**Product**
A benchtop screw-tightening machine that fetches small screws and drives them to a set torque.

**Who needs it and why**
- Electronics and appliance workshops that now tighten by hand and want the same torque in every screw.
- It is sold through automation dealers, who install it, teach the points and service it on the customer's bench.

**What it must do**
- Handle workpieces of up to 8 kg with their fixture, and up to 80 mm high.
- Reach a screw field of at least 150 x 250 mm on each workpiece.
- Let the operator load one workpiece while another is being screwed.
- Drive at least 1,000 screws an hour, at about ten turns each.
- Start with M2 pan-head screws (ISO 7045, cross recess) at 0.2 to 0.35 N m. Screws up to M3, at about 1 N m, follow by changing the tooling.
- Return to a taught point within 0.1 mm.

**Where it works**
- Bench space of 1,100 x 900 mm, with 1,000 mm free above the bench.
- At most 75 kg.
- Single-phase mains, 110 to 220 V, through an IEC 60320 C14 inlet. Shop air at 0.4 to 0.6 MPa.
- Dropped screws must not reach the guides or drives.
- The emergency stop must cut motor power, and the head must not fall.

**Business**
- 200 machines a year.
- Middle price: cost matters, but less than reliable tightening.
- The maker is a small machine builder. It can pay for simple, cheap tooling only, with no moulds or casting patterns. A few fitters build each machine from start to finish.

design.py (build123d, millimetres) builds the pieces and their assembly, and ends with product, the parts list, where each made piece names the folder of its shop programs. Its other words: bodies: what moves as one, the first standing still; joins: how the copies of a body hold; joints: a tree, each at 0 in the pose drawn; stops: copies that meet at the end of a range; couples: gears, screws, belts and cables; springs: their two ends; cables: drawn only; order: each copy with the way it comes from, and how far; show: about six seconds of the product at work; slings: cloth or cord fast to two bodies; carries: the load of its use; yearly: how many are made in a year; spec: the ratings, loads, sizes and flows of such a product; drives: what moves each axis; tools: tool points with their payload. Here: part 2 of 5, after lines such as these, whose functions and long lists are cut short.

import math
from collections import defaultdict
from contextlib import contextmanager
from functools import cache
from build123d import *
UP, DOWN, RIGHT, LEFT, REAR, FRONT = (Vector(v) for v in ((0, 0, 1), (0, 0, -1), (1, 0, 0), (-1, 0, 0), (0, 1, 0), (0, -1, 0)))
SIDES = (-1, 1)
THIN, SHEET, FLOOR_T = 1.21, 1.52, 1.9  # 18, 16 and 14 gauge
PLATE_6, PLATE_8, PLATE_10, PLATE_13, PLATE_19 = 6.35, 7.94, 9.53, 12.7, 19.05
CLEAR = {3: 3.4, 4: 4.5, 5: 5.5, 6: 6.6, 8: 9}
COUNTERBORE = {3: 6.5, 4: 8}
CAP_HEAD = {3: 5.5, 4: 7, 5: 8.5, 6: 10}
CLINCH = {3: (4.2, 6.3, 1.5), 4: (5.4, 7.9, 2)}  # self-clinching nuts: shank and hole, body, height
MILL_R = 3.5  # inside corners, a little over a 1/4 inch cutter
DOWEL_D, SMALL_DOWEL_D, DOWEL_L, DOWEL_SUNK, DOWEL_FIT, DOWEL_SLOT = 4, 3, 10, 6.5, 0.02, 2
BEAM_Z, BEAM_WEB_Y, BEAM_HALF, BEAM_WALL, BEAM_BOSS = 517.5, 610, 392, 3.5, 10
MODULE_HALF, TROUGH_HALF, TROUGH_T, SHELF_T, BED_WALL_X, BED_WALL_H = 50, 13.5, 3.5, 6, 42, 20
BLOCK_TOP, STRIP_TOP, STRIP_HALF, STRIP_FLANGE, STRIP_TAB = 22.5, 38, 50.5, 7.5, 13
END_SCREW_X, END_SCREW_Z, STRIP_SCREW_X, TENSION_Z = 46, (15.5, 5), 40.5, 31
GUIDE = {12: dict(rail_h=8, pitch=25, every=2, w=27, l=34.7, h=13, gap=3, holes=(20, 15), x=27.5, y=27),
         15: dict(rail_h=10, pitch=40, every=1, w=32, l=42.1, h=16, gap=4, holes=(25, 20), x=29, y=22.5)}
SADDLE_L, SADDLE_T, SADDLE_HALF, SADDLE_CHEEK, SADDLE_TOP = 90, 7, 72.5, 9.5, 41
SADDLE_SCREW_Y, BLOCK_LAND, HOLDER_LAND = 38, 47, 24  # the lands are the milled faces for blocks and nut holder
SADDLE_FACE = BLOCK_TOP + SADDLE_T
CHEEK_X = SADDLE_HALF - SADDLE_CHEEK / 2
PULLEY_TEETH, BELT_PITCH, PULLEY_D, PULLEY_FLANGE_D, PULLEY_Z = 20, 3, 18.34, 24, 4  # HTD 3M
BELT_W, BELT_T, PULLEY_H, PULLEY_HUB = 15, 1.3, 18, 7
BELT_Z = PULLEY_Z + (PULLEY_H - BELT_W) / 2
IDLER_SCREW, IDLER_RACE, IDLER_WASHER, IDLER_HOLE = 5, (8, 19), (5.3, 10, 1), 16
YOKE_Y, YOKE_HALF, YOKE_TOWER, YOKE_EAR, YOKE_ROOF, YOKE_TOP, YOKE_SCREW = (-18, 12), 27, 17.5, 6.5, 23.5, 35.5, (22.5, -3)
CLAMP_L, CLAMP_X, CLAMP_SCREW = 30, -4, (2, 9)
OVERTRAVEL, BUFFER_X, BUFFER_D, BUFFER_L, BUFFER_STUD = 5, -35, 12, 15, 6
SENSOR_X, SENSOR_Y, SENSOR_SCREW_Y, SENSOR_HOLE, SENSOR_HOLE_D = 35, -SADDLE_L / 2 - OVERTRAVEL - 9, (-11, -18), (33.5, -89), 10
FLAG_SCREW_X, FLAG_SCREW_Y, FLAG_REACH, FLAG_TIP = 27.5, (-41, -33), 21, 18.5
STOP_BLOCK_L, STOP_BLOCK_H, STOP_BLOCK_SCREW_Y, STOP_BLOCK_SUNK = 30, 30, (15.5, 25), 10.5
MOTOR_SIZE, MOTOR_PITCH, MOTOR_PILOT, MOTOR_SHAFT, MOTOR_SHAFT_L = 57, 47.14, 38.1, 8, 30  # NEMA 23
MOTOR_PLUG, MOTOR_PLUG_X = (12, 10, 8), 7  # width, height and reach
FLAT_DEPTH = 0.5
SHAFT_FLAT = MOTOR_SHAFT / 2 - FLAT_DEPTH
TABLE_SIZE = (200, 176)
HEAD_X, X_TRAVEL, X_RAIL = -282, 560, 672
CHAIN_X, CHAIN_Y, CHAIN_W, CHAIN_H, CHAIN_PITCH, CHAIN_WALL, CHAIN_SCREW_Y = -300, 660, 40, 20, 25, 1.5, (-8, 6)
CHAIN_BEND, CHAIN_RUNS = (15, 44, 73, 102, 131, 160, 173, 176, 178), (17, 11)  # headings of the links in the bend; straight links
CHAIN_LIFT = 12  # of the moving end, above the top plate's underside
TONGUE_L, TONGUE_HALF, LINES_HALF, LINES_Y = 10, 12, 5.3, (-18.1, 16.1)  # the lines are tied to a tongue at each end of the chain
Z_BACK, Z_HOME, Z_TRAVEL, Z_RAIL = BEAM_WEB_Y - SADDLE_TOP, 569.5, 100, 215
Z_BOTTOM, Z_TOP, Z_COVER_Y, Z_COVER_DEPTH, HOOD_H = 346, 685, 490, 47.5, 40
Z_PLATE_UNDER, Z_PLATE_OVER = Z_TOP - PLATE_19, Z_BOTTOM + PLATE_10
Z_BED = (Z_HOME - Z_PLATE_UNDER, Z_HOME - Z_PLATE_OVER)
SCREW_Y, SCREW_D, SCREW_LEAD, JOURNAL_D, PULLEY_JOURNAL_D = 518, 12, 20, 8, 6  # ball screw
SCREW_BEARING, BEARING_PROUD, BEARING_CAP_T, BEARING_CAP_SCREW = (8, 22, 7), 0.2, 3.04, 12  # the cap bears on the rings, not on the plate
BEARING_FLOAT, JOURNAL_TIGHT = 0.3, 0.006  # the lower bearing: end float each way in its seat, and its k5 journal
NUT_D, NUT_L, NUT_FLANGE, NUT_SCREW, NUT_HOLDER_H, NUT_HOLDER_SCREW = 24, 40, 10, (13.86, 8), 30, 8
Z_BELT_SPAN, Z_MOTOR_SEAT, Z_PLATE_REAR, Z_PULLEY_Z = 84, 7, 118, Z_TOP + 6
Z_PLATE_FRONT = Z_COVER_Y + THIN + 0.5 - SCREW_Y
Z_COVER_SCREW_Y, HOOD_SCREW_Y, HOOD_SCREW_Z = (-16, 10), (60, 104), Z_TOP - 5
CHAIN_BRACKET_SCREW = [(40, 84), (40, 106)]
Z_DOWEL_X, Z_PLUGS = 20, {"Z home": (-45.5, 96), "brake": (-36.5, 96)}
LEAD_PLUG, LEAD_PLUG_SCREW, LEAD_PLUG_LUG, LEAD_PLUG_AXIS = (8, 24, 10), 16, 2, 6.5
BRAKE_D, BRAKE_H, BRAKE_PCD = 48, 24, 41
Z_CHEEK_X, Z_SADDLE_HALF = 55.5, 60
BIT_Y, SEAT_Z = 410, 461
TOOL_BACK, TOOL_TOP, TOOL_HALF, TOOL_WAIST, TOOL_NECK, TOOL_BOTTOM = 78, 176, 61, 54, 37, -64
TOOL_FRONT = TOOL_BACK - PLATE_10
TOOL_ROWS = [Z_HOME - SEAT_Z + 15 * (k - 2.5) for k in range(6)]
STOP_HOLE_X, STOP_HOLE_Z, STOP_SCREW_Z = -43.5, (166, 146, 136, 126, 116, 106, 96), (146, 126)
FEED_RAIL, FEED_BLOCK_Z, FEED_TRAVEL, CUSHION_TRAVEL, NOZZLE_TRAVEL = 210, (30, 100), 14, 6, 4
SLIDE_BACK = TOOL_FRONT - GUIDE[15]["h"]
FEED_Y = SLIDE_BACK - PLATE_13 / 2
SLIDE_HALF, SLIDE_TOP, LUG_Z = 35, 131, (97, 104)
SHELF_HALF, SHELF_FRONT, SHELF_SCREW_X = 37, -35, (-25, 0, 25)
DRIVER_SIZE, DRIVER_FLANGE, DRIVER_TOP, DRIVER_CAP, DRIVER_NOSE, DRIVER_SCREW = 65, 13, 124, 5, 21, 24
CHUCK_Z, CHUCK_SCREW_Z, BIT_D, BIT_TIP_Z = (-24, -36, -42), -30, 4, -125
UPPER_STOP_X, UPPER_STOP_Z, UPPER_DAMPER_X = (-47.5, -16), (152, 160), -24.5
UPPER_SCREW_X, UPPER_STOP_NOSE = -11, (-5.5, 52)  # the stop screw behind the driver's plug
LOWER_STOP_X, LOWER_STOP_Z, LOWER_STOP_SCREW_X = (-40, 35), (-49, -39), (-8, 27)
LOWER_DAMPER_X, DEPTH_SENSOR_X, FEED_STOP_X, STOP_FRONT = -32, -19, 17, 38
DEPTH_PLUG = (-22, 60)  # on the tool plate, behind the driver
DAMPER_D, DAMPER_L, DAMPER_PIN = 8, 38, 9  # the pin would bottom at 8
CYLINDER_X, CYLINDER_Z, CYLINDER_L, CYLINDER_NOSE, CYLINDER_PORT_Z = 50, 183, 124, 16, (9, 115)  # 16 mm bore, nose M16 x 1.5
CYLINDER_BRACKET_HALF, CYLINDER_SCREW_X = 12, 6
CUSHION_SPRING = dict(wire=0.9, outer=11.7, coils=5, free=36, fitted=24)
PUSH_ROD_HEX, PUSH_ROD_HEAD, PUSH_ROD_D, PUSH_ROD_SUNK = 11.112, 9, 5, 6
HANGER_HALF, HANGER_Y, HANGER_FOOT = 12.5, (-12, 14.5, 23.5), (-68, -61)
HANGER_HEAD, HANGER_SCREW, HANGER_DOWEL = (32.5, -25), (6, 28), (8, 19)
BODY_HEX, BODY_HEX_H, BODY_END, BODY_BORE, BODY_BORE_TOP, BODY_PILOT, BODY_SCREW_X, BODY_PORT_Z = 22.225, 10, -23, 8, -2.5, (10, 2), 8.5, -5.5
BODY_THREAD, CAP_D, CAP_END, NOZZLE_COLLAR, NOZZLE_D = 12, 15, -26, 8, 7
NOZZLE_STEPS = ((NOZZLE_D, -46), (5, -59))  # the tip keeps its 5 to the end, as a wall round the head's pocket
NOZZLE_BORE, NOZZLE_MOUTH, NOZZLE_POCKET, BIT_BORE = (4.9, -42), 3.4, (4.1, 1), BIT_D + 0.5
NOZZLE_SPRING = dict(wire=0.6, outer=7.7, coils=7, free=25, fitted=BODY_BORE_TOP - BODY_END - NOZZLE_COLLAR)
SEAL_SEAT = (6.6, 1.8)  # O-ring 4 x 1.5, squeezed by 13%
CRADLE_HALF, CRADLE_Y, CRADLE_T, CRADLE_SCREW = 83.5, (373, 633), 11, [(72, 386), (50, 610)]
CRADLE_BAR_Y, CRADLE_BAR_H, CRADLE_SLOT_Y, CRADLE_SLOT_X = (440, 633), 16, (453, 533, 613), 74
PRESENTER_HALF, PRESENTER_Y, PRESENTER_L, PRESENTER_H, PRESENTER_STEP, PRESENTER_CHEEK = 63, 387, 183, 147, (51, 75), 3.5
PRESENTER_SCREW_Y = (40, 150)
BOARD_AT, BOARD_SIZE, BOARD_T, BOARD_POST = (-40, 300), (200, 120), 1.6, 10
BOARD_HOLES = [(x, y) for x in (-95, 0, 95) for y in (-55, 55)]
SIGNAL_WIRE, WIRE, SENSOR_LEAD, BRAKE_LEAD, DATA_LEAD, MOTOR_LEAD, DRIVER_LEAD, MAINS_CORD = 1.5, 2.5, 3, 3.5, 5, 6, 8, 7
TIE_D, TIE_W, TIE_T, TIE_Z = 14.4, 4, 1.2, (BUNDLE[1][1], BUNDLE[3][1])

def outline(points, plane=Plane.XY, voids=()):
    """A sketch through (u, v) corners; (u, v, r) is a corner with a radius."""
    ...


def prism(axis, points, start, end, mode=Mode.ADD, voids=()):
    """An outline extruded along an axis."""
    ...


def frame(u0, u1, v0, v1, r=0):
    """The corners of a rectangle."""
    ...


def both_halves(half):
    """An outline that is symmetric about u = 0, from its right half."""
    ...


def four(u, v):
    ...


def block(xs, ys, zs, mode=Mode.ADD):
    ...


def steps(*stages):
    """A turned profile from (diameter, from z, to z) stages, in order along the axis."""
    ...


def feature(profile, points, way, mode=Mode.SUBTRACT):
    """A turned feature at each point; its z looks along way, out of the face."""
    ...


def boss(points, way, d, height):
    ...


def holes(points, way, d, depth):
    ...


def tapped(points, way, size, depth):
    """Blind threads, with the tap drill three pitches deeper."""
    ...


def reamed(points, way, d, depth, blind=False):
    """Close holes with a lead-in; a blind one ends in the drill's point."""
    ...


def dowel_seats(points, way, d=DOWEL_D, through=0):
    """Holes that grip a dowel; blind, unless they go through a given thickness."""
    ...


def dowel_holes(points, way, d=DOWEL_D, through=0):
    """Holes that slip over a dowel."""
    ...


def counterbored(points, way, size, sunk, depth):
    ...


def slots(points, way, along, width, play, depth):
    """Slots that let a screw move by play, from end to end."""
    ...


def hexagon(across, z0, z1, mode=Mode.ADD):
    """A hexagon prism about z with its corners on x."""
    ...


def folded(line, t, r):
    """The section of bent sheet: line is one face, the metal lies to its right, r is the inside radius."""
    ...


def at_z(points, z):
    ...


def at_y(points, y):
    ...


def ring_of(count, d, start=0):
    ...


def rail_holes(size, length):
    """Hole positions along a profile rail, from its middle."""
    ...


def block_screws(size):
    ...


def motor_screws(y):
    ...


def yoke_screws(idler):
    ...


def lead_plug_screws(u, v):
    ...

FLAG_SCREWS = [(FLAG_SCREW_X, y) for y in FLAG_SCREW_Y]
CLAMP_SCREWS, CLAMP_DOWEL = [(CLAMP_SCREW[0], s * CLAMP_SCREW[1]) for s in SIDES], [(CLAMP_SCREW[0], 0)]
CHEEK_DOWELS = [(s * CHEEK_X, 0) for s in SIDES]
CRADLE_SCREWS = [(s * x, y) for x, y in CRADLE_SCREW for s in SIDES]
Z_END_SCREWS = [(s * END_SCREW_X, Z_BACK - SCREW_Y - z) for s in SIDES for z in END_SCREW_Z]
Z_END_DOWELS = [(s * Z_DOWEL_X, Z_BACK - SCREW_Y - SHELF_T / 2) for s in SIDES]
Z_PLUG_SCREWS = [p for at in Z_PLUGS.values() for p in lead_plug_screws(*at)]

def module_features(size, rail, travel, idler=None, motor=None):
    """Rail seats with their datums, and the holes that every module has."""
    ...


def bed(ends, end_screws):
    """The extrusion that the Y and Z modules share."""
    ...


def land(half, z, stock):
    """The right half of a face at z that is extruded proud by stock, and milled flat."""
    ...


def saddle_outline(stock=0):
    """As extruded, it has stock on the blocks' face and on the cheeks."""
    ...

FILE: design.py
def saddle(size):
    """An extrusion that passes under the cover and comes up on both sides of it. In the module's frame."""
    with BuildPart() as piece:
        prism("Y", saddle_outline(), -SADDLE_L / 2, SADDLE_L / 2)
        holes(at_z(block_screws(size) + CLAMP_SCREWS, SADDLE_FACE), UP, CLEAR[3], SADDLE_T)
        holes(at_z(FLAG_SCREWS, SADDLE_FACE), UP, 3, SADDLE_T)
        tapped(at_z(four(CHEEK_X, SADDLE_SCREW_Y), SADDLE_TOP), UP, 4, 9)
        dowel_seats(at_z(CHEEK_DOWELS, SADDLE_TOP), UP)
        dowel_holes(at_z(CLAMP_DOWEL, BLOCK_TOP), DOWN, through=SADDLE_T)
    return piece.part


@cache
def make_y_saddle():
    return saddle(12)


@cache
def make_x_saddle():
    return saddle(15)


@cache
def make_table():
    """Origin: the middle of its underside."""
    with BuildPart() as piece:
        Box(*TABLE_SIZE, PLATE_10, align=(Align.CENTER, Align.CENTER, Align.MIN))
        counterbored(at_z(four(CHEEK_X, SADDLE_SCREW_Y), PLATE_10), UP, 4, 4.5, PLATE_10)
        dowel_holes(at_z(CHEEK_DOWELS, 0), DOWN, through=PLATE_10)
    return piece.part


@cache
def make_idler_yoke():
    """Holds the idler under its roof and slides to tension the belt. Origin: on the idler's axis, at the bed's back"""
    ear = SHELF_T + YOKE_EAR
    half = [(TROUGH_HALF, YOKE_ROOF), (TROUGH_HALF, SHELF_T), (YOKE_HALF, SHELF_T), (YOKE_HALF, ear), (YOKE_TOWER, ear), (YOKE_TOWER, YOKE_TOP)]
    with BuildPart() as piece:
        prism("Y", both_halves(half), *YOKE_Y)
        slots(at_z(yoke_screws(0), SHELF_T), DOWN, REAR, CLEAR[4], 6, YOKE_EAR)
        holes([(0, 0, YOKE_ROOF)], DOWN, IDLER_SCREW, YOKE_TOP - YOKE_ROOF)
        tapped([(0, YOKE_Y[0], TENSION_Z)], FRONT, 4, 10.5)
    return piece.part


@cache
def make_belt_block():
    """Its grooves take the belt's teeth. It stands in the trough until the saddle has found its dowel and the screws lift it. In the module's frame"""
    face, zs, count = PULLEY_D / 2, (TROUGH_T + 0.5, BLOCK_TOP - THIN), CLAMP_L // BELT_PITCH - 1
    with BuildPart() as piece:
        block((CLAMP_X, face), (-CLAMP_L / 2, CLAMP_L / 2), zs)
        for k in range(count):
            y = BELT_PITCH * (k - (count - 1) / 2)
            block((face - 1.3, face), (y - 0.9, y + 0.9), zs, Mode.SUBTRACT)
        tapped(at_z(CLAMP_SCREWS, zs[1]), UP, 3, 9)
        dowel_seats(at_z(CLAMP_DOWEL, zs[1]), UP)
    return piece.part


@cache
def make_belt_keeper():
    """Backs the belt, so that its teeth stay in the block. In the module's frame"""
    back = PULLEY_D / 2 + BELT_T + THIN
    with BuildPart() as piece:
        prism("Y", folded([(CLAMP_X, BLOCK_TOP), (back, BLOCK_TOP), (back, BELT_Z)], THIN, 0.8), -CLAMP_L / 2, CLAMP_L / 2)
        holes(at_z(CLAMP_SCREWS, BLOCK_TOP), UP, CLEAR[3], THIN)
        holes(at_z(CLAMP_DOWEL, BLOCK_TOP), UP, DOWEL_D + 0.2, THIN)
    return piece.part


BUFFER_Z = BLOCK_TOP + BUFFER_D / 2 - SHELF_T  # clear of the blocks' end caps


@cache
def make_stop_block():
    """Holds a buffer square to the saddle's edge, and props the cover if a hand leans on it. Origin: under its face"""
    with BuildPart() as piece:
        Box(PLATE_13, STOP_BLOCK_L, STOP_BLOCK_H, align=(Align.CENTER, Align.MIN, Align.MIN))
        counterbored([(0, y, STOP_BLOCK_H) for y in STOP_BLOCK_SCREW_Y], UP, 4, STOP_BLOCK_SUNK, STOP_BLOCK_H)
        tapped([(0, 0, BUFFER_Z)], FRONT, 4, BUFFER_STUD + 1.5)
    return piece.part


@cache
def make_home_flag():
    """Its blade breaks the home sensor's beam. In the module's frame"""
    top, tip, blade = SADDLE_FACE + THIN, -SADDLE_L / 2 - FLAG_REACH, SENSOR_X + THIN / 2
    with BuildPart() as piece:
        prism("Z", frame(FLAG_SCREW_X - 4.3, FLAG_SCREW_X + 4.3, tip, FLAG_SCREW_Y[1] + 5), SADDLE_FACE, top)
        prism("Y", folded([(FLAG_SCREW_X, top), (blade, top), (blade, FLAG_TIP)], THIN, THIN), tip, -SADDLE_L / 2 - 1)
        holes(at_z(FLAG_SCREWS, top), UP, CLEAR[3], THIN)
    return piece.part


# ---------------------------------------------------------------- Z module

Z_MOUNT_Y = [Z_HOME - BEAM_Z + s * CHEEK_X for s in SIDES]
# The datums give way to the heads of the four mounting screws.
Z_MOUNT_NOTCHES = [(*sorted((s * (SADDLE_SCREW_Y - 5), s * (BED_WALL_X - 0.5))), y - 6, y + 6) for s in SIDES for y in Z_MOUNT_Y]


@cache
def make_z_bed():
    with BuildPart() as piece:
        add(bed(Z_BED, END_SCREW_Z))
        module_features(12, Z_RAIL, Z_TRAVEL)
        for notch in Z_MOUNT_NOTCHES:
            prism("Z", frame(*notch, MILL_R), SHELF_T, BED_WALL_H, Mode.SUBTRACT)
        for y, way in zip(Z_BED, (FRONT, REAR)):
            dowel_holes([(s * Z_DOWEL_X, y, SHELF_T / 2) for s in SIDES], way, SMALL_DOWEL_D)
        holes([(s * SADDLE_SCREW_Y, y, SHELF_T) for s in SIDES for y in Z_MOUNT_Y], UP, CLEAR[4], SHELF_T)
        dowel_holes([(0, y, 0) for y in Z_MOUNT_Y], DOWN, through=TROUGH_T)
        holes([(y, Z_HOME - BEAM_Z + x, TROUGH_T) for x, y in CLAMP_SCREWS], UP, 7, TROUGH_T)  # the X belt's clamp is undone through these
    return piece.part


Z_CHEEK_TIP, Z_CHEEK_INNER = Z_BACK - BIT_Y - TOOL_BACK, 2 * Z_CHEEK_X - Z_SADDLE_HALF


def z_saddle_outline(stock=0):
    """As extruded, it has stock on the faces for blocks and nut holder, and on the cheeks."""
    tip = Z_CHEEK_TIP + stock
    return both_halves([*land(BLOCK_LAND, BLOCK_TOP, -stock), (Z_SADDLE_HALF, BLOCK_TOP, 2), (Z_SADDLE_HALF, tip), (Z_CHEEK_INNER, tip),
                        (Z_CHEEK_INNER, SADDLE_FACE, 1), *land(HOLDER_LAND, SADDLE_FACE, stock)[::-1]])


@cache
def make_z_saddle():
    """An extruded U whose cheeks reach round the Z cover. In the module's frame."""
    with BuildPart() as piece:
        prism("Y", z_saddle_outline(), -SADDLE_L / 2, SADDLE_L / 2)
        holes(at_z(block_screws(12), SADDLE_FACE), UP, CLEAR[3], SADDLE_T)
        holes(at_z(FLAG_SCREWS, SADDLE_FACE), UP, 3, SADDLE_T)
        holes(at_z(four(NUT_HOLDER_SCREW, NUT_HOLDER_SCREW), SADDLE_FACE), UP, CLEAR[4], SADDLE_T)
        tapped([(s * Z_CHEEK_X, Z_HOME - SEAT_Z - z, Z_CHEEK_TIP) for s in SIDES for z in TOOL_ROWS], UP, 4, 9)
    return piece.part


NUT_HOLDER_BACK = Z_BACK - SADDLE_FACE - SCREW_Y


@cache
def make_nut_holder():
    """Origin: its middle on the ball screw's axis"""
    top = NUT_HOLDER_H / 2
    with BuildPart() as piece:
        prism("Z", frame(-22, 22, -17, NUT_HOLDER_BACK, 2), -top, top)
        reamed([(0, 0, top)], UP, NUT_D + 0.05, NUT_HOLDER_H)
        tapped(at_z(four(*NUT_SCREW), top), UP, 4, 8)
        tapped(at_y(four(NUT_HOLDER_SCREW, NUT_HOLDER_SCREW), NUT_HOLDER_BACK), REAR, 4, 6.5)
    return piece.part


def z_plate(rear, z0, z1):
    """The outline of the Z module's end plates, narrower where the cover lies on them, and the cover's threads."""
    narrow, step = MODULE_HALF - THIN, Z_COVER_Y + Z_COVER_DEPTH + 1 - SCREW_Y
    prism("Z", both_halves([(narrow, Z_PLATE_FRONT, 2), (narrow, step, MILL_R), (MODULE_HALF, step + 4), (MODULE_HALF, rear)]), z0, z1)
    holes(at_z(Z_END_SCREWS, z1), UP, CLEAR[4], z1 - z0)
    for s in SIDES:
        tapped([(s * narrow, y, (z0 + z1) / 2) for y in Z_COVER_SCREW_Y], RIGHT * s, 3, 6)


@cache
def make_z_top_plate():
    """Holds the ball screw's fixed bearings and the motor. Origin: on the screw's axis, at its underside"""
    seat, pocket = PLATE_19 - Z_MOTOR_SEAT, MOTOR_SIZE / 2 + 1.5
    with BuildPart() as piece:
        z_plate(Z_PLATE_REAR, 0, PLATE_19)
        front = Z_BELT_SPAN - pocket - 2
        prism("Z", [(-pocket, front, MILL_R), (pocket, front, MILL_R), (pocket, Z_PLATE_REAR), (-pocket, Z_PLATE_REAR)], 0, seat, Mode.SUBTRACT)
        slots([(0, Z_BELT_SPAN, seat)], DOWN, REAR, MOTOR_PILOT + 0.4, 3, Z_MOTOR_SEAT)
        slots(at_z(motor_screws(Z_BELT_SPAN), seat), DOWN, REAR, CLEAR[5], 3, Z_MOTOR_SEAT)
        reamed([(0, 0, 0)], DOWN, SCREW_BEARING[1], 2 * SCREW_BEARING[2] - BEARING_PROUD)
        holes([(0, 0, 0)], DOWN, 18, PLATE_19)
        dowel_seats(at_z(Z_END_DOWELS, 0), DOWN, SMALL_DOWEL_D)
        tapped(at_z(four(BEARING_CAP_SCREW, BEARING_CAP_SCREW), 0), DOWN, 3, 8)
        tapped(at_z(Z_PLUG_SCREWS, 0), DOWN, 3, 6)
        tapped(at_z(CHAIN_BRACKET_SCREW, 0), DOWN, 4, 8)
        for s in SIDES:
            tapped([(s * MODULE_HALF, y, HOOD_SCREW_Z - Z_PLATE_UNDER) for y in HOOD_SCREW_Y], RIGHT * s, 3, 6)
    return piece.part


@cache
def make_z_bottom_plate():
    """Holds the floating bearing and the brake. Origin: on the screw's axis, at its top face"""
    with BuildPart() as piece:
        z_plate(Z_BACK - SCREW_Y + 2, -PLATE_10, 0)
        dowel_seats(at_z(Z_END_DOWELS, 0), UP, SMALL_DOWEL_D, PLATE_10)
        reamed([(0, 0, 0)], UP, SCREW_BEARING[1], SCREW_BEARING[2] + 2 * BEARING_FLOAT)
        holes([(0, 0, 0)], UP, 18, PLATE_10)
        holes(at_z(ring_of(3, BRAKE_PCD, 90), 0), UP, 3, PLATE_10)
    return piece.part


@cache
def make_bearing_cap():
    """Clamps the fixed bearings' outer rings"""
    half = BEARING_CAP_SCREW + 5.5
    with BuildPart() as piece:
        prism("Z", frame(-half, half, -half, half, 4), -BEARING_CAP_T, 0)
        holes([(0, 0, 0)], UP, 18, BEARING_CAP_T)
        holes(at_z(four(BEARING_CAP_SCREW, BEARING_CAP_SCREW), 0), UP, CLEAR[3], BEARING_CAP_T)
    return piece.part


SCREW_SPACER = (SCREW_D, PLATE_19 - 2 * SCREW_BEARING[2] + 0.5)


@cache
def make_screw_spacer():
    """Between the fixed bearings and the lock nut"""
    with BuildPart() as piece:
        revolve(outline(frame(JOURNAL_D / 2 + 0.05, SCREW_SPACER[0] / 2, 0, SCREW_SPACER[1]), Plane.XZ), Axis.Z)
    return piece.part


Z_COVER_SCREW_Z = (Z_BOTTOM + PLATE_10 / 2, Z_TOP - PLATE_19 / 2)


@cache
def make_z_cover():
    """Origin: on the ball screw's axis, at its lower edge."""
    front, back = Z_COVER_Y - SCREW_Y, Z_COVER_Y + Z_COVER_DEPTH - SCREW_Y
    with BuildPart() as piece:
        prism("Z", folded([(MODULE_HALF, back), (MODULE_HALF, front), (-MODULE_HALF, front), (-MODULE_HALF, back)], THIN, THIN), 0, Z_TOP - Z_BOTTOM)
        for s in SIDES:
            holes([(s * MODULE_HALF, y, z - Z_BOTTOM) for y in Z_COVER_SCREW_Y for z in Z_COVER_SCREW_Z], RIGHT * s, CLEAR[3], THIN)
    return piece.part


@cache
def make_hood():
    """Stainless box over the Z belt. Origin: on the ball screw's axis, at the top plate's upper face."""
    wide, front, rear, bend = MODULE_HALF + THIN, Z_COVER_Y - THIN - SCREW_Y, Z_PLATE_REAR + THIN, 2 * THIN
    skirt, step = HOOD_SCREW_Z - Z_TOP - 5, HOOD_SCREW_Y[0] - 8
    with BuildPart() as piece:
        prism("Y", folded([(-wide, 0), (-wide, HOOD_H), (wide, HOOD_H), (wide, 0)], THIN, THIN), front + bend, rear - bend)
        prism("X", folded([(front, 0), (front, HOOD_H), (rear, HOOD_H), (rear, 0)], THIN, THIN), bend - wide, wide - bend)
        for y in (front, rear - THIN):
            block((-wide, wide), (y, y + THIN), (0, HOOD_H - bend - 1))
        for s in SIDES:
            prism("X", [(step, 0), (step, skirt, 2), (rear - bend, skirt, 2), (rear - bend, 0)], s * MODULE_HALF, s * wide)
            holes([(s * wide, y, HOOD_SCREW_Z - Z_TOP) for y in HOOD_SCREW_Y], RIGHT * s, CLEAR[3], THIN)
    return piece.part


def chain_pins():
    """x and z of the drag chain's pivots, from the fixed end to the head."""
    pins, (lower, upper) = [(CHAIN_X, BEAM_Z + MODULE_HALF + CHAIN_H / 2)], CHAIN_RUNS

    def link(heading):
        x, z = pins[-1]
        pins.append((x + CHAIN_PITCH * math.cos(math.radians(heading)), z + CHAIN_PITCH * math.sin(math.radians(heading))))

    for heading in (*[0] * lower, *CHAIN_BEND):
        link(heading)
    sag = math.degrees(math.asin((pins[-1][1] - Z_PLATE_UNDER - CHAIN_LIFT - CHAIN_H / 2) / (upper * CHAIN_PITCH)))
    for heading in (*[180 + sag] * upper, 180):
        link(heading)
    return pins


CHAIN_PINS = chain_pins()
CHAIN_ENDS = CHAIN_PINS[0], CHAIN_PINS[-1]
CHAIN_END_SCREWS = [(CHAIN_PINS[-1][0] + CHAIN_PITCH / 2 - HEAD_X, CHAIN_Y - SCREW_Y + y) for y in CHAIN_SCREW_Y]


@cache
def make_chain_bracket():
    """Carries the drag chain's moving end. Origin as the top plate's."""
    left, right, front, rear = 32, 65, CHAIN_BRACKET_SCREW[0][1] - 10, CHAIN_Y + CHAIN_W / 2 - SCREW_Y
    with BuildPart() as piece:
        prism("X", folded([(front, 0), (Z_PLATE_REAR + FLOOR_T, 0), (Z_PLATE_REAR + FLOOR_T, CHAIN_LIFT), (rear, CHAIN_LIFT)], FLOOR_T, FLOOR_T), left, right)
        holes(at_z(CHAIN_BRACKET_SCREW, 0), UP, CLEAR[4], FLOOR_T)
        holes(at_z(CHAIN_END_SCREWS, CHAIN_LIFT), UP, CLINCH[3][0], FLOOR_T)
    return piece.part


# ---------------------------------------------------------------- head: the plates, shelf, stops, bracket and hanger share the head's origin

FEED_RAIL_Z = TOOL_TOP - FEED_RAIL / 2
FEED_BLOCK_SCREWS = [(u, z + v) for z in FEED_BLOCK_Z for u, v in four(*(p / 2 for p in GUIDE[15]["holes"]))]
LOWER_STOP_SCREWS = [(x, sum(LOWER_STOP_Z) / 2) for x in LOWER_STOP_SCREW_X]
CYLINDER_SCREWS = [(CYLINDER_X + s * CYLINDER_SCREW_X, TOOL_BACK - PLATE_10 / 2) for s in SIDES]
HANGER_SCREWS, HANGER_DOWELS = ([(s * x, y) for s in SIDES] for x, y in (HANGER_SCREW, HANGER_DOWEL))
BODY_SCREWS = [(s * BODY_SCREW_X, 0) for s in SIDES]


@cache
def make_tool_plate():
    half = [(TOOL_NECK - 14, TOOL_BOTTOM), (TOOL_NECK, TOOL_BOTTOM + 14), (TOOL_NECK, TOOL_WAIST, MILL_R), (TOOL_HALF - 8, TOOL_WAIST),
            (TOOL_HALF, TOOL_WAIST + 8), (TOOL_HALF, TOOL_TOP)]
    with BuildPart() as piece:
        prism("Y", both_halves(half), TOOL_FRONT, TOOL_BACK)
        counterbored([(s * Z_CHEEK_X, TOOL_FRONT, z) for s in SIDES for z in TOOL_ROWS], FRONT, 4, 4.5, PLATE_10)
        holes([(0, TOOL_FRONT, FEED_RAIL_Z + z) for z in rail_holes(15, FEED_RAIL)] + [(STOP_HOLE_X, TOOL_FRONT, z) for z in STOP_HOLE_Z], FRONT, 3, PLATE_10)
        holes(at_y(lead_plug_screws(*DEPTH_PLUG), TOOL_FRONT), FRONT, 3, PLATE_10)
        counterbored(at_y(LOWER_STOP_SCREWS, TOOL_BACK), REAR, 4, 4.5, PLATE_10)
        tapped(at_z(CYLINDER_SCREWS, TOOL_TOP), UP, 4, 10.5)
    return piece.part


@cache
def make_driver_plate():
    """Rides on the feed rail; the cylinder pushes its lug."""
    lug, shoulder, front = CYLINDER_X + 9, SLIDE_HALF - 8, SLIDE_BACK - PLATE_13
    shape = [(-SLIDE_HALF, 0), (SLIDE_HALF, 0), (SLIDE_HALF, LUG_Z[0], MILL_R), (lug, LUG_Z[0]), (lug, LUG_Z[1]), (shoulder, LUG_Z[1], MILL_R),
             (shoulder, SLIDE_TOP), (-SLIDE_HALF, SLIDE_TOP)]
    with BuildPart() as piece:
        prism("Y", shape, front, SLIDE_BACK)
        counterbored(at_y(FEED_BLOCK_SCREWS, front), FRONT, 3, PLATE_13 - SADDLE_T, PLATE_13)
        tapped([(x, FEED_Y, 0) for x in SHELF_SCREW_X], DOWN, 4, 8.5)
        holes([(CYLINDER_X, FEED_Y, LUG_Z[1])], UP, PUSH_ROD_D + 0.3, LUG_Z[1] - LUG_Z[0])
    return piece.part


@cache
def make_shelf():
    """The driver's pilot and the hanger's dowels are bored in one holding, which puts the nozzle on the bit's axis."""
    with BuildPart() as piece:
        prism("Z", frame(-SHELF_HALF, SHELF_HALF, SHELF_FRONT, SLIDE_BACK, 2), -PLATE_10, 0)
        reamed([(0, 0, 0)], UP, DRIVER_NOSE + 0.04, PLATE_10)
        dowel_seats(at_z(HANGER_DOWELS, 0), UP, through=PLATE_10)
        counterbored(at_z(four(DRIVER_SCREW, DRIVER_SCREW) + [(x, FEED_Y) for x in SHELF_SCREW_X], -PLATE_10), DOWN, 4, 4.5, PLATE_10)
        counterbored(at_z(HANGER_SCREWS, 0), UP, 4, 4.5, PLATE_10)
    return piece.part


UPPER_STOP_LEG = 8.5


@cache
def make_upper_stop():
    """Holds the upper shock absorber and stop screw; the row of holes in the tool plate sets its height."""
    (left, right), (nose, back), thick = UPPER_STOP_X, UPPER_STOP_NOSE, UPPER_STOP_Z[1] - UPPER_STOP_Z[0]
    with BuildPart() as piece:
        prism("Z", [(left, STOP_FRONT), (nose, STOP_FRONT), (nose, back), (right, back, 6.5), (right, TOOL_FRONT), (left, TOOL_FRONT)], *UPPER_STOP_Z)
        block((left, left + UPPER_STOP_LEG), (TOOL_FRONT - UPPER_STOP_LEG, TOOL_FRONT), (STOP_SCREW_Z[1] - 5, UPPER_STOP_Z[0]))
        holes([(STOP_HOLE_X, TOOL_FRONT, z) for z in STOP_SCREW_Z], REAR, CLEAR[3], UPPER_STOP_LEG)
        for x, d in ((UPPER_DAMPER_X, DAMPER_D + 0.2), (UPPER_SCREW_X, 4)):
            holes([(x, FEED_Y, UPPER_STOP_Z[1])], UP, d, thick)
    return piece.part


@cache
def make_lower_stop():
    """Holds the lower shock absorber, the depth sensor and the stop screw."""
    top, thick = LOWER_STOP_Z[1], LOWER_STOP_Z[1] - LOWER_STOP_Z[0]
    with BuildPart() as piece:
        block(LOWER_STOP_X, (STOP_FRONT, TOOL_FRONT), LOWER_STOP_Z)
        for x, d in ((LOWER_DAMPER_X, DAMPER_D + 0.2), (DEPTH_SENSOR_X, 5.3), (FEED_STOP_X, 4)):
            holes([(x, FEED_Y, top)], UP, d, thick)
        prism("Z", frame(DEPTH_PLUG[0] - 4, DEPTH_PLUG[0] + 4, TOOL_FRONT - 5, TOOL_BACK, MILL_R), *LOWER_STOP_Z, Mode.SUBTRACT)  # for the sensor's lead
        tapped(at_y(LOWER_STOP_SCREWS, TOOL_FRONT), REAR, 4, 8.5)
    return piece.part


CYLINDER_LOCK_Z = CYLINDER_Z - PLATE_10 / 2


@cache
def make_cylinder_bracket():
    """A screw in its side keeps the cylinder's ports in front."""
    xs = (CYLINDER_X - CYLINDER_BRACKET_HALF, CYLINDER_X + CYLINDER_BRACKET_HALF)
    with BuildPart() as piece:
        block(xs, (FEED_Y - CYLINDER_BRACKET_HALF, TOOL_BACK), (CYLINDER_Z - PLATE_10, CYLINDER_Z))
        block(xs, (TOOL_FRONT, TOOL_BACK), (CYLINDER_Z - PLATE_10, TOOL_TOP), Mode.SUBTRACT)
        holes([(CYLINDER_X, FEED_Y, CYLINDER_Z)], UP, CYLINDER_NOSE + 0.2, PLATE_10)
        holes([(xs[1], FEED_Y, CYLINDER_LOCK_Z)], RIGHT, 3, CYLINDER_BRACKET_HALF)
        holes(at_z(CYLINDER_SCREWS, CYLINDER_Z), UP, CLEAR[4], CYLINDER_Z - TOOL_TOP)
    return piece.part


PUSH_ROD_TOP = CUSHION_SPRING["fitted"] + PUSH_ROD_HEAD
PUSH_ROD_NUT_Z = LUG_Z[0] - LUG_Z[1]
PUSH_ROD_END, PUSH_ROD_SHOULDER = PUSH_ROD_NUT_Z - 8, 9


@cache
def make_push_rod():
    """Screws onto the cylinder's rod, seats the cushion spring and slides through the lug. Origin: the lug's top face."""
    fitted = CUSHION_SPRING["fitted"]
    with BuildPart() as piece:
        revolve(outline(steps((PUSH_ROD_D, PUSH_ROD_END, CUSHION_TRAVEL), (PUSH_ROD_SHOULDER, CUSHION_TRAVEL, fitted)), Plane.XZ), Axis.Z)
        hexagon(PUSH_ROD_HEX, fitted, PUSH_ROD_TOP)
        tapped([(0, 0, PUSH_ROD_TOP)], UP, 6, PUSH_ROD_SUNK + 2)
    return piece.part


def spring(sizes):
    with BuildPart() as piece:
        revolve(outline(frame(sizes["outer"] / 2 - sizes["wire"], sizes["outer"] / 2, 0, sizes["fitted"]), Plane.XZ), Axis.Z)
    return piece.part


@cache
def make_cushion_spring():
    return spring(CUSHION_SPRING)


@cache
def make_nozzle_spring():
    return spring(NOZZLE_SPRING)


@cache
def make_nozzle_hanger():
    """Hangs the nozzle under the driver's shelf, on two dowels."""
    (toe, front, back), (sole, instep), (crown, nape) = HANGER_Y, HANGER_FOOT, HANGER_HEAD
    side = [(toe, sole), (back, sole), (back, nape, MILL_R), (crown, nape), (crown, -PLATE_10), (front, -PLATE_10), (front, instep, MILL_R), (toe, instep)]
    with BuildPart() as piece:
        prism("X", side, -HANGER_HALF, HANGER_HALF)
        dowel_holes(at_z(HANGER_DOWELS, -PLATE_10), UP)
        holes([(0, 0, sole)], DOWN, BODY_PILOT[0] + 0.04, BODY_PILOT[1])
        holes([(0, 0, sole)], DOWN, BIT_BORE, instep - sole)
        holes(at_z(BODY_SCREWS, sole), DOWN, CLEAR[3], instep - sole)
        tapped(at_z(HANGER_SCREWS, -PLATE_10), UP, 4, 8.5)
    return piece.part


BODY_RELIEF, BODY_THREAD_END, CAP_THREAD_END = (10.6, 2), -18.5, -20


@cache
def make_nozzle_body():
    """Vacuum chamber round the bit, with a seal on top and a port in front."""
    pilot, neck = BODY_PILOT[1] - 0.1, -BODY_HEX_H - BODY_RELIEF[1]
    with BuildPart() as piece:
        hexagon(BODY_HEX, -BODY_HEX_H, 0)
        boss([(0, 0, 0)], UP, BODY_PILOT[0], pilot)
        feature(steps((BODY_RELIEF[0], -BODY_HEX_H, neck), (BODY_THREAD, neck, BODY_THREAD_END), (BODY_RELIEF[0], BODY_THREAD_END, BODY_END)), [(0, 0, 0)], UP, Mode.ADD)
        feature(steps((SEAL_SEAT[0], pilot, BODY_PILOT[1] - SEAL_SEAT[1]), (BIT_BORE, BODY_PILOT[1] - SEAL_SEAT[1], BODY_BORE_TOP), (BODY_BORE, BODY_BORE_TOP, BODY_END)), [(0, 0, 0)], UP)
        tapped(at_z(BODY_SCREWS, 0), UP, 3, 6)
        feature(steps((5, 0, -5), (4.2, -5, -BODY_HEX / 2)), [(0, -BODY_HEX / 2, BODY_PORT_Z)], FRONT)  # M5 port
    return piece.part


CAP_TOP = -BODY_HEX_H - 0.5


@cache
def make_nozzle_cap():
    """Union nut, M12 x 1, that keeps the nozzle in the body."""
    core, bore, r = (BODY_THREAD - 1) / 2, NOZZLE_D / 2 + 0.05, CAP_D / 2
    with BuildPart() as piece:
        revolve(outline([(bore, CAP_END), (r - 1, CAP_END), (r, CAP_END + 1), (r, CAP_TOP), (BODY_THREAD / 2, CAP_TOP), (BODY_THREAD / 2, CAP_THREAD_END),
                         (core, CAP_THREAD_END), (core, BODY_END), (bore, BODY_END)], Plane.XZ), Axis.Z)
    return piece.part


NOZZLE_GUIDE = (6.2, BODY_BORE_TOP - NOZZLE_TRAVEL)
NOZZLE_COLLAR_D = BODY_BORE - 0.04


@cache
def make_nozzle():
    """Its pocket centres the screw's head and holds it upright. When the screw meets its hole, the nozzle gives way and the bit enters the recess."""
    (guide, top), collar = NOZZLE_GUIDE, BODY_END + NOZZLE_COLLAR
    starts = [BODY_END] + [z for _, z in NOZZLE_STEPS]
    bore, floor = NOZZLE_BORE[0] / 2, NOZZLE_BORE[1]
    with BuildPart() as piece:
        revolve(outline(steps((guide, top, collar), (NOZZLE_COLLAR_D, collar, BODY_END), *[(d, a, b) for (d, b), a in zip(NOZZLE_STEPS, starts)]), Plane.XZ), Axis.Z)
        feature([(0, top), (bore, top), (bore, floor), (0, floor - 0.6 * bore)], [(0, 0, 0)], UP)
        holes([(0, 0, top)], UP, NOZZLE_MOUTH, top - starts[-1])
        holes([(0, 0, starts[-1])], DOWN, *NOZZLE_POCKET)
    return piece.part

# ---------------------------------------------------------------- cradle

@cache
def make_cradle():
    """Origin: level with the deck, above the console's face."""
    with BuildPart() as piece:
        block((-CRADLE_HALF, CRADLE_HALF), CRADLE_Y, (0, CRADLE_T))
        slots(at_z(CRADLE_SCREWS, CRADLE_T), UP, REAR, COUNTERBORE[4], 6, 5.5)  # these bring the pick-up point under the bit
        slots(at_z(CRADLE_SCREWS, CRADLE_T), UP, REAR, CLEAR[4], 6, CRADLE_T)
        holes([(s * CRADLE_SLOT_X, y, CRADLE_T) for s in SIDES for y in CRADLE_SLOT_Y], UP, 4, CRADLE_T)
        counterbored([(0, PRESENTER_Y + y, 0) for y in PRESENTER_SCREW_Y], DOWN, 4, 4.5, CRADLE_T)
    return piece.part


@cache
def make_cradle_bar():
    """Slides against the presenter's side. Origin: on the cradle, at the bar's middle line."""
    half = (CRADLE_HALF - PRESENTER_HALF) / 2
    spots = [(0, y, CRADLE_BAR_H) for y in CRADLE_SLOT_Y]
    with BuildPart() as piece:
        block((-half, half), CRADLE_BAR_Y, (0, CRADLE_BAR_H))
        slots(spots, UP, RIGHT, COUNTERBORE[4], 8, 7)
        slots(spots, UP, RIGHT, CLEAR[4], 8, CRADLE_BAR_H)
    return piece.part


@cache
def make_controller_board():
    """The bare board"""
    with BuildPart() as piece:
        prism("Z", frame(-BOARD_SIZE[0] / 2, BOARD_SIZE[0] / 2, -BOARD_SIZE[1] / 2, BOARD_SIZE[1] / 2), 0, BOARD_T)
        holes(at_z(BOARD_HOLES, 0), DOWN, 3.2, BOARD_T)
    return piece.part


# ---------------------------------------------------------------- standard parts

@cache
def make_screw(kind, size, length):
    """Origin: the face that bears on the work; a set screw's is its top."""
    r, tip = size / 2, min(0.12 * size, 0.6)
    shank = [(0, -length), (r - tip, -length), (r, tip - length)]
    cap, button, pan = CAP_HEAD[size] / 2, 0.95 * size, {3: 2.8, 4: 4}.get(size)
    head, top, key = {"Cap": ([(r, 0), (cap, 0), (cap, 0.9 * size), (0.9 * cap, size), (0, size)], size, {3: 2.5, 4: 3, 5: 4, 6: 5}[size]),
                      "Button": ([(r, 0), (button, 0), (button, 0.08 * size), (0.78 * button, 0.38 * size, 0.6 * size), (0.41 * button, 0.55 * size), (0, 0.55 * size)], 0.55 * size, 0.5 * size + 0.5),
                      "Pan": ([(r, 0), (pan, 0), (pan, 0.78 * size, 0.45 * size), (0, 0.78 * size)], 0.78 * size, None),
                      "Set": ([(r, 0), (0, 0)], 0, 0.5 * size)}[kind]
    with BuildPart() as piece:
        revolve(outline(shank + head, Plane.XZ), Axis.Z)
        if key:
            hexagon(key, top - (0.55 if kind == "Cap" else 0.35) * size, top, Mode.SUBTRACT)
        else:  # cross recess
            arm, web, zs = 0.55 * size, 0.11 * size, (top - 0.5 * size, top)
            block((-arm, arm), (-web, web), zs, Mode.SUBTRACT)
            block((-web, web), (-arm, arm), zs, Mode.SUBTRACT)
    return piece.part


@cache
def make_nut(size, across, height, collar=0):
    """Hexagon nut on z = 0; collar is the height of a nylon insert."""
    corner = across / math.sqrt(3)
    bevel = 0.6 * (corner - across / 2)
    with BuildPart() as piece:
        hexagon(across, 0, height)
        feature([(0, 0), (across / 2, 0), (corner + 0.1, bevel), (corner + 0.1, height - bevel), (across / 2, height), (0, height)], [(0, 0, 0)], UP, Mode.INTERSECT)
        if collar:
            boss([(0, 0, height)], UP, across - 0.5, collar)
        holes([(0, 0, 0)], DOWN, size, height + collar)
    return piece.part


@cache
def make_clinch_nut(size):
    """Its body stands on z = 0, its shank lies in the sheet."""
    shank, body, height = CLINCH[size]
    with BuildPart() as piece:
        revolve(outline(steps((shank, -0.9, 0), (body, 0, height)), Plane.XZ), Axis.Z)
        holes([(0, 0, height)], UP, size, height + 0.9)
    return piece.part


@cache
def make_ring(bore, outside, width):
    """Bearing rings, standoffs and other plain sleeves, on z = 0."""
    with BuildPart() as piece:
        revolve(outline(frame(bore / 2, outside / 2, 0, width), Plane.XZ), Axis.Z)
    return piece.part


@cache
def make_turned(*stages):
    """A bought part that is round, from (diameter, from z, to z) stages."""
    with BuildPart() as piece:
        revolve(outline(steps(*stages), Plane.XZ), Axis.Z)
    return piece.part


@cache
def make_dowel(d):
    r = d / 2
    with BuildPart() as piece:
        revolve(outline([(0, 0), (r - 0.4, 0), (r, 0.4), (r, DOWEL_L - 0.4), (r - 0.4, DOWEL_L), (0, DOWEL_L)], Plane.XZ), Axis.Z)
    return piece.part


@cache
def make_seal():
    with BuildPart() as piece:
        Torus((BIT_D + 1.5) / 2, 0.75)
    return piece.part


# ---------------------------------------------------------------- bought units of the axes

@cache
def make_rail(size, length):
    """Miniature profile rail along y, about its middle."""
    r, h = size / 2, GUIDE[size]["rail_h"]
    with BuildPart() as piece:
        prism("Y", both_halves([(r, 0), (r, h - 3.6), (r - 1, h - 3), (r - 1, h - 2), (r, h - 1.4), (r, h)]), -length / 2, length / 2)
        feature(steps((6, 0, -4.5), (3.5, -4.5, -h)), [(0, y, h) for y in rail_holes(size, length)], UP)
    return piece.part


BLOCK_THREAD = 3.8


@cache
def make_block(size):
    g = GUIDE[size]
    r, h = size / 2 + 0.03, g["rail_h"]
    half = [(r, h + 0.3), (r, h - 1.45), (r - 1, h - 2.05), (r - 1, h - 2.95), (r, h - 3.55), (r, g["gap"]), (g["w"] / 2, g["gap"]), (g["w"] / 2, g["h"])]
    with BuildPart() as piece:
        prism("Y", both_halves(half), -g["l"] / 2, g["l"] / 2)
        for s in SIDES:  # the end caps with their wipers stand a little lower
            block((-g["w"] / 2, g["w"] / 2), (s * (g["l"] / 2 - 6), s * g["l"] / 2), (g["h"] - 0.5, g["h"]), Mode.SUBTRACT)
        holes(at_z(four(g["holes"][0] / 2, g["holes"][1] / 2), g["h"]), UP, 3, BLOCK_THREAD)
    return piece.part


@cache
def make_motor(length):
    """Closed-loop stepper. Origin: the middle of its face; the keyed plugs of motor and encoder look toward -y."""
    half, waist = MOTOR_SIZE / 2, MOTOR_SIZE / 2 - 10
    with BuildPart() as piece:
        prism("Z", frame(-half, half, -half, half, 4), -8, 0)
        prism("Z", both_halves([(waist, -half), (half, -waist), (half, waist), (waist, half)]), 20 - length, -8)
        prism("Z", frame(-half + 2, half - 2, -half + 2, half - 2, 10), -length, 20 - length)  # encoder
        boss([(0, 0, 0)], UP, MOTOR_PILOT, 1.6)
        for s in SIDES:
            block([s * MOTOR_PLUG_X + t * MOTOR_PLUG[0] / 2 for t in SIDES], (2 - half, -half - MOTOR_PLUG[2]), [10 - length + t * MOTOR_PLUG[1] / 2 for t in SIDES])
        holes([(0, 0, 1.6)], UP, MOTOR_SHAFT + 0.06, 42)
        holes(at_z(motor_screws(0), 0), UP, 5, 8)
    return piece.part


@cache
def make_motor_shaft():
    with BuildPart() as piece:
        boss([(0, 0, -40)], UP, MOTOR_SHAFT, 40 + MOTOR_SHAFT_L)
        block((SHAFT_FLAT, MOTOR_SHAFT), (-MOTOR_SHAFT, MOTOR_SHAFT), (5, MOTOR_SHAFT_L), Mode.SUBTRACT)
    return piece.part


PULLEY_SCREW_Z = PULLEY_H + PULLEY_HUB / 2


def toothed_wheel():
    with BuildPart() as piece:
        revolve(outline(steps((PULLEY_FLANGE_D, 0, 1), (PULLEY_D, 1, PULLEY_H - 1), (PULLEY_FLANGE_D, PULLEY_H - 1, PULLEY_H)), Plane.XZ), Axis.Z)
        holes(at_z(ring_of(PULLEY_TEETH, PULLEY_D - 0.6, 9), 1), DOWN, 1.85, PULLEY_H - 2)
    return piece.part


@cache
def make_pulley(bore):
    with BuildPart() as piece:
        add(toothed_wheel())
        boss([(0, 0, PULLEY_H)], UP, 16, PULLEY_HUB)
        holes([(0, 0, 0)], DOWN, bore, PULLEY_H + PULLEY_HUB)
        holes([(8, 0, PULLEY_SCREW_Z)], RIGHT, 4, 8)
    return piece.part


@cache
def make_idler():
    """Toothed, with two ball bearings of its own; their inner rings and spacer are the race."""
    with BuildPart() as piece:
        add(toothed_wheel())
        holes([(0, 0, 0)], DOWN, IDLER_RACE[0] + 0.06, PULLEY_H)
    return piece.part


@cache
def make_lead_plug():
    """A keyed plug in its socket, which is screwed down by two lugs. The lead runs along y."""
    w, l, h = LEAD_PLUG
    with BuildPart() as piece:
        block((-w / 2, w / 2), (-LEAD_PLUG_SCREW - 4, LEAD_PLUG_SCREW + 4), (0, LEAD_PLUG_LUG))
        block((-w / 2, w / 2), (-l / 2, 0), (0, h))
        block((1 - w / 2, w / 2 - 1), (0, l / 2), (LEAD_PLUG_LUG + 1, h - 0.5))
        holes(at_z(lead_plug_screws(0, 0), 0), DOWN, CLEAR[3], LEAD_PLUG_LUG)
    return piece.part


@cache
def make_belt(span):
    """The belt's back, from the idler's axis along y; its teeth are left off"""
    with BuildPart() as piece:
        with BuildSketch():
            with Locations((0, span / 2)):
                SlotCenterToCenter(span, PULLEY_D + 2 * BELT_T, rotation=90)
                SlotCenterToCenter(span, PULLEY_D, rotation=90, mode=Mode.SUBTRACT)
        extrude(amount=BELT_W)
    return piece.part


@cache
def make_home_sensor():
    with BuildPart() as piece:
        block((-6.7, 6.7), (-22, 0), (0, 3))
        block((-6.7, 6.7), (-7, 0), (0, 18))
        block((-2.5, 2.5), (-7, 0), (8, 18), Mode.SUBTRACT)
        holes([(0, y, 3) for y in SENSOR_SCREW_Y], UP, 3.2, 3)
    return piece.part


SCREW_SHOULDER = Z_PLATE_UNDER - BEARING_PROUD
SCREW_LOW, SCREW_END = Z_PLATE_OVER + BRAKE_H + 2 - SCREW_SHOULDER, Z_PLATE_OVER - SCREW_BEARING[2] - BEARING_FLOAT - SCREW_SHOULDER
SCREW_STEP = Z_PULLEY_Z - SCREW_SHOULDER
SCREW_TOP = SCREW_STEP + PULLEY_H + PULLEY_HUB
LOCK_NUT_Z = 2 * SCREW_BEARING[2] + SCREW_SPACER[1]


@cache
def make_ball_screw():
    """Bought with its ends machined: past the lock nut's short thread is a plain h7 journal for the pulley. Origin: the shoulder under the fixed bearings."""
    with BuildPart() as piece:
        revolve(outline(steps((JOURNAL_D + JOURNAL_TIGHT, SCREW_END, SCREW_LOW), (SCREW_D, SCREW_LOW, 0), (JOURNAL_D, 0, SCREW_STEP),
                              (PULLEY_JOURNAL_D, SCREW_STEP, SCREW_TOP)), Plane.XZ), Axis.Z)
        for d, zs in ((PULLEY_JOURNAL_D, (SCREW_TOP - PULLEY_HUB - 1, SCREW_TOP)), (JOURNAL_D, (SCREW_END + SCREW_BEARING[2] + 1, SCREW_LOW - 1))):
            block((d / 2 - FLAT_DEPTH, d), (-d, d), zs, Mode.SUBTRACT)
    return piece.part


@cache
def make_ball_nut():
    with BuildPart() as piece:
        boss([(0, 0, 0)], UP, 40, NUT_FLANGE)
        block((-20, 20), (-15, 15), (0, NUT_FLANGE), Mode.INTERSECT)
        boss([(0, 0, 0)], DOWN, NUT_D, NUT_L - NUT_FLANGE)
        holes([(0, 0, NUT_FLANGE)], UP, SCREW_D + 0.06, NUT_L)
        holes(at_z(four(*NUT_SCREW), NUT_FLANGE), UP, CLEAR[4], NUT_FLANGE)
    return piece.part


BRAKE_SCREW_Z, BRAKE_FLANGE = BRAKE_H - 2.5, 5


@cache
def make_brake():
    """Spring-applied brake; its disc turns in the slit."""
    with BuildPart() as piece:
        revolve(outline([(9, 0), (BRAKE_D / 2, 0), (BRAKE_D / 2, BRAKE_FLANGE), (17, BRAKE_FLANGE), (17, BRAKE_H - 5), (7.1, BRAKE_H - 5), (7.1, 14.1),
                         (15, 14.1), (15, 11.9), (9, 11.9)], Plane.XZ), Axis.Z)
        holes(at_z(ring_of(3, BRAKE_PCD, 90), 0), DOWN, CLEAR[3], BRAKE_FLANGE)
    return piece.part


@cache
def make_brake_disc():
    with BuildPart() as piece:
        revolve(outline(steps((14, 6, 12), (29, 12, 14), (14, 14, BRAKE_H + 0.5)), Plane.XZ), Axis.Z)
        holes([(0, 0, 0)], DOWN, JOURNAL_D + 2 * JOURNAL_TIGHT, BRAKE_H + 1)
        holes([(7, 0, BRAKE_SCREW_Z)], RIGHT, 4, 7)
    return piece.part


@cache
def make_drag_chain():
    """Nylon links: two side plates, and a bar above and below. In the product's frame, about the chain's middle plane."""
    links = [Location(((x0 + x1) / 2, (z0 + z1) / 2), math.degrees(math.atan2(z1 - z0, x1 - x0))) for (x0, z0), (x1, z1) in zip(CHAIN_PINS, CHAIN_PINS[1:])]
    inner, skin = CHAIN_W / 2 - CHAIN_WALL, (CHAIN_H - CHAIN_WALL) / 2
    with BuildPart() as piece:
        with BuildSketch(Plane.XZ.offset(inner)):
            with Locations(*links):
                Rectangle(CHAIN_PITCH - 1.5, CHAIN_H)
            with Locations(*CHAIN_PINS[1:-1]):
                Circle(CHAIN_H / 2 - 0.8)
        extrude(amount=CHAIN_WALL)
        mirror(about=Plane.XZ)
        with BuildSketch(Plane.XZ):
            with Locations(*[link * Pos(0, skin) for link in links[1:]], *[link * Pos(0, -skin) for link in links[:-1]]):
                Rectangle(15, CHAIN_WALL)
        extrude(amount=inner, both=True)
        for x, z in CHAIN_ENDS:  # the tongues, with a head that keeps the tie on
            for start, end, half in ((3.5, 1, inner), (1, 2 - TONGUE_L, TONGUE_HALF), (2 - TONGUE_L, -TONGUE_L, TONGUE_HALF + 3)):
                block((x + start, x + end), (-half, half), (z - LINES_HALF - CHAIN_WALL, z - LINES_HALF))
        holes([(CHAIN_X + CHAIN_PITCH / 2, y, BEAM_Z + MODULE_HALF) for y in CHAIN_SCREW_Y], DOWN, CLEAR[3], CHAIN_WALL)
        holes([(x + HEAD_X, y + SCREW_Y - CHAIN_Y, Z_PLATE_UNDER + CHAIN_LIFT) for x, y in CHAIN_END_SCREWS], DOWN, CLEAR[3], CHAIN_WALL)
    return piece.part


@cache
def make_chain_tie():
    """Round the lines and a tongue of the drag chain. Origin: on the chain's middle line."""
    (front, rear), low, t = LINES_Y, -LINES_HALF - CHAIN_WALL, TIE_T
    with BuildPart() as piece:
        prism("X", frame(front - t, rear + t, low - t, LINES_HALF + t, 2 + t), -TIE_W / 2, TIE_W / 2, voids=[frame(front, rear, low, LINES_HALF, 2)])
    return piece.part


# ---------------------------------------------------------------- bought units of the head

def driver_slice(z0, z1):
    half = DRIVER_SIZE / 2
    prism("Z", frame(-half, half, -half, half, 4), z0, z1)


@cache
def make_driver_case():
    with BuildPart() as piece:
        driver_slice(DRIVER_FLANGE, DRIVER_TOP)
        for x, y in four(DRIVER_SIZE / 2 - 5, DRIVER_SIZE / 2):  # a fine groove beside each corner
            holes([(x, y, DRIVER_TOP), (y, x, DRIVER_TOP)], UP, 1, DRIVER_TOP - DRIVER_FLANGE)
    return piece.part


@cache
def make_driver_socket():
    """With the plug's fluted coupling nut."""
    with BuildPart() as piece:
        revolve(outline(steps((21, 0, 5), (18, 5, 6), (20, 6, 13)), Plane.XZ), Axis.Z)
        holes(at_z(ring_of(12, 21.5), 13), UP, 3, 7)
    return piece.part


@cache
def make_driver_cap():
    with BuildPart() as piece:
        driver_slice(DRIVER_TOP, DRIVER_TOP + DRIVER_CAP)
    return piece.part


@cache
def make_driver_flange():
    with BuildPart() as piece:
        driver_slice(0, DRIVER_FLANGE)
        holes(at_z(four(DRIVER_SCREW, DRIVER_SCREW), 0), DOWN, 4, 9)
    return piece.part


@cache
def make_driver_nose():
    with BuildPart() as piece:
        revolve(outline([(5.03, 0), (DRIVER_NOSE / 2, 0), (DRIVER_NOSE / 2, CHUCK_Z[0] + 2), (DRIVER_NOSE / 2 - 1, CHUCK_Z[0] + 1), (5.03, CHUCK_Z[0] + 1)], Plane.XZ), Axis.Z)
    return piece.part


@cache
def make_driver_spindle():
    """Output shaft with its chuck for 4 mm round shanks."""
    with BuildPart() as piece:
        revolve(outline(steps((10, -0.5, CHUCK_Z[0]), (16, *CHUCK_Z[:2]), (9, *CHUCK_Z[1:])), Plane.XZ), Axis.Z)
        holes([(0, 0, CHUCK_Z[2])], DOWN, BIT_D, CHUCK_Z[0] - 1 - CHUCK_Z[2])
        holes([(8, 0, CHUCK_SCREW_Z)], RIGHT, 4, 8)
    return piece.part


BIT_FLAT, BIT_NECK, BIT_WEB = 1.6, 3, 0.5  # the neck bears the driver's 3 N m at 570 MPa


@cache
def make_bit():
    r, thin, neck = BIT_D / 2, BIT_NECK / 2, HANGER_FOOT[0] + NOZZLE_BORE[1] + NOZZLE_TRAVEL + 2
    with BuildPart() as piece:
        revolve(outline([(0, CHUCK_Z[0] - 1), (r, CHUCK_Z[0] - 1), (r, neck + 2), (thin, neck), (thin, BIT_TIP_Z + 2.2), (0.4, BIT_TIP_Z), (0, BIT_TIP_Z)], Plane.XZ), Axis.Z)
        block((BIT_FLAT, r), (-r, r), (CHUCK_SCREW_Z - 3, CHUCK_SCREW_Z + 3), Mode.SUBTRACT)
        for s, t in four(1, 1):  # the flutes of the cross point
            block((s * BIT_WEB / 2, s * r), (t * BIT_WEB / 2, t * r), (BIT_TIP_Z, BIT_TIP_Z + 3), Mode.SUBTRACT)
    return piece.part


PLUG_Z, PLUG_L = DRIVER_TOP + DRIVER_CAP + 13, 63
DEPTH_SENSOR_Z, DEPTH_SENSOR_L = -PLATE_10 - FEED_TRAVEL - 0.4, 35.5  # set 0.4 from the shelf; on aluminium it switches at 0.6


@cache
def make_driver_plug():
    """Round plug with a ribbed boot."""
    ribs = [(12.5 - z % 2, z, z + 3) for z in range(33, PLUG_L, 3)]
    with BuildPart() as piece:
        revolve(outline(steps((18.5, 0, 14), (17.5, 14, 33), *ribs), Plane.XZ), Axis.Z)
        holes([(0, 0, PLUG_L)], UP, DRIVER_LEAD, PLUG_L)
    return piece.part


CYLINDER_TAIL = CYLINDER_L + 15
ROD_END = LUG_Z[1] + PUSH_ROD_TOP - PUSH_ROD_SUNK - CYLINDER_Z
PORT_FACE = 9.5


@cache
def make_cylinder():
    """Origin: the shoulder of its lower nose."""
    with BuildPart() as piece:
        revolve(outline(steps((CYLINDER_NOSE, -17, 0), (19, 0, 16), (17.3, 16, CYLINDER_L - 18), (19, CYLINDER_L - 18, CYLINDER_L), (CYLINDER_NOSE, CYLINDER_L, CYLINDER_TAIL)), Plane.XZ), Axis.Z)
        boss([(0, 0, z) for z in CYLINDER_PORT_Z], FRONT, 9, PORT_FACE)
        holes([(0, 0, -17)], DOWN, 6.05, CYLINDER_TAIL + 17)
        holes([(0, -PORT_FACE, z) for z in CYLINDER_PORT_Z], FRONT, 5, 5.5)
    return piece.part


@cache
def make_cylinder_rod():
    """Through rod with the long nut that sets the stroke, and its lock nut."""
    nut = CYLINDER_TAIL + FEED_TRAVEL
    with BuildPart() as piece:
        revolve(outline(steps((6, ROD_END, nut), (11, nut, nut + 2), (6, nut + 2, nut + 57), (8, nut + 57, nut + 67)), Plane.XZ), Axis.Z)
        hexagon(13, nut + 2, nut + 38)
        hexagon(10, nut + 38, nut + 41)
    return piece.part


ELBOW_Z, ELBOW_REACH = 9, 22


@cache
def make_elbow(throttled=False):
    """Push-in elbow on an M5 stem, with a thread for a needle if throttled. Origin: the port's face; the tube leaves along x."""
    reach = ELBOW_REACH
    with BuildPart() as piece:
        revolve(outline(steps((5, -3.5, 0), (8, 0, 3), (10, 3, 15)), Plane.XZ), Axis.Z)
        feature(steps((8.5, 0, reach - 12), (10.5, reach - 12, reach - 3), (8, reach - 3, reach - 1), (11, reach - 1, reach)), [(0, 0, ELBOW_Z)], RIGHT, Mode.ADD)
        holes([(0, 0, -3.5)], DOWN, 2.5, ELBOW_Z + 3.5)
        holes([(reach, 0, ELBOW_Z)], RIGHT, 3, reach)
        if throttled:
            holes([(0, 0, 15)], UP, 4, 4)
    return piece.part
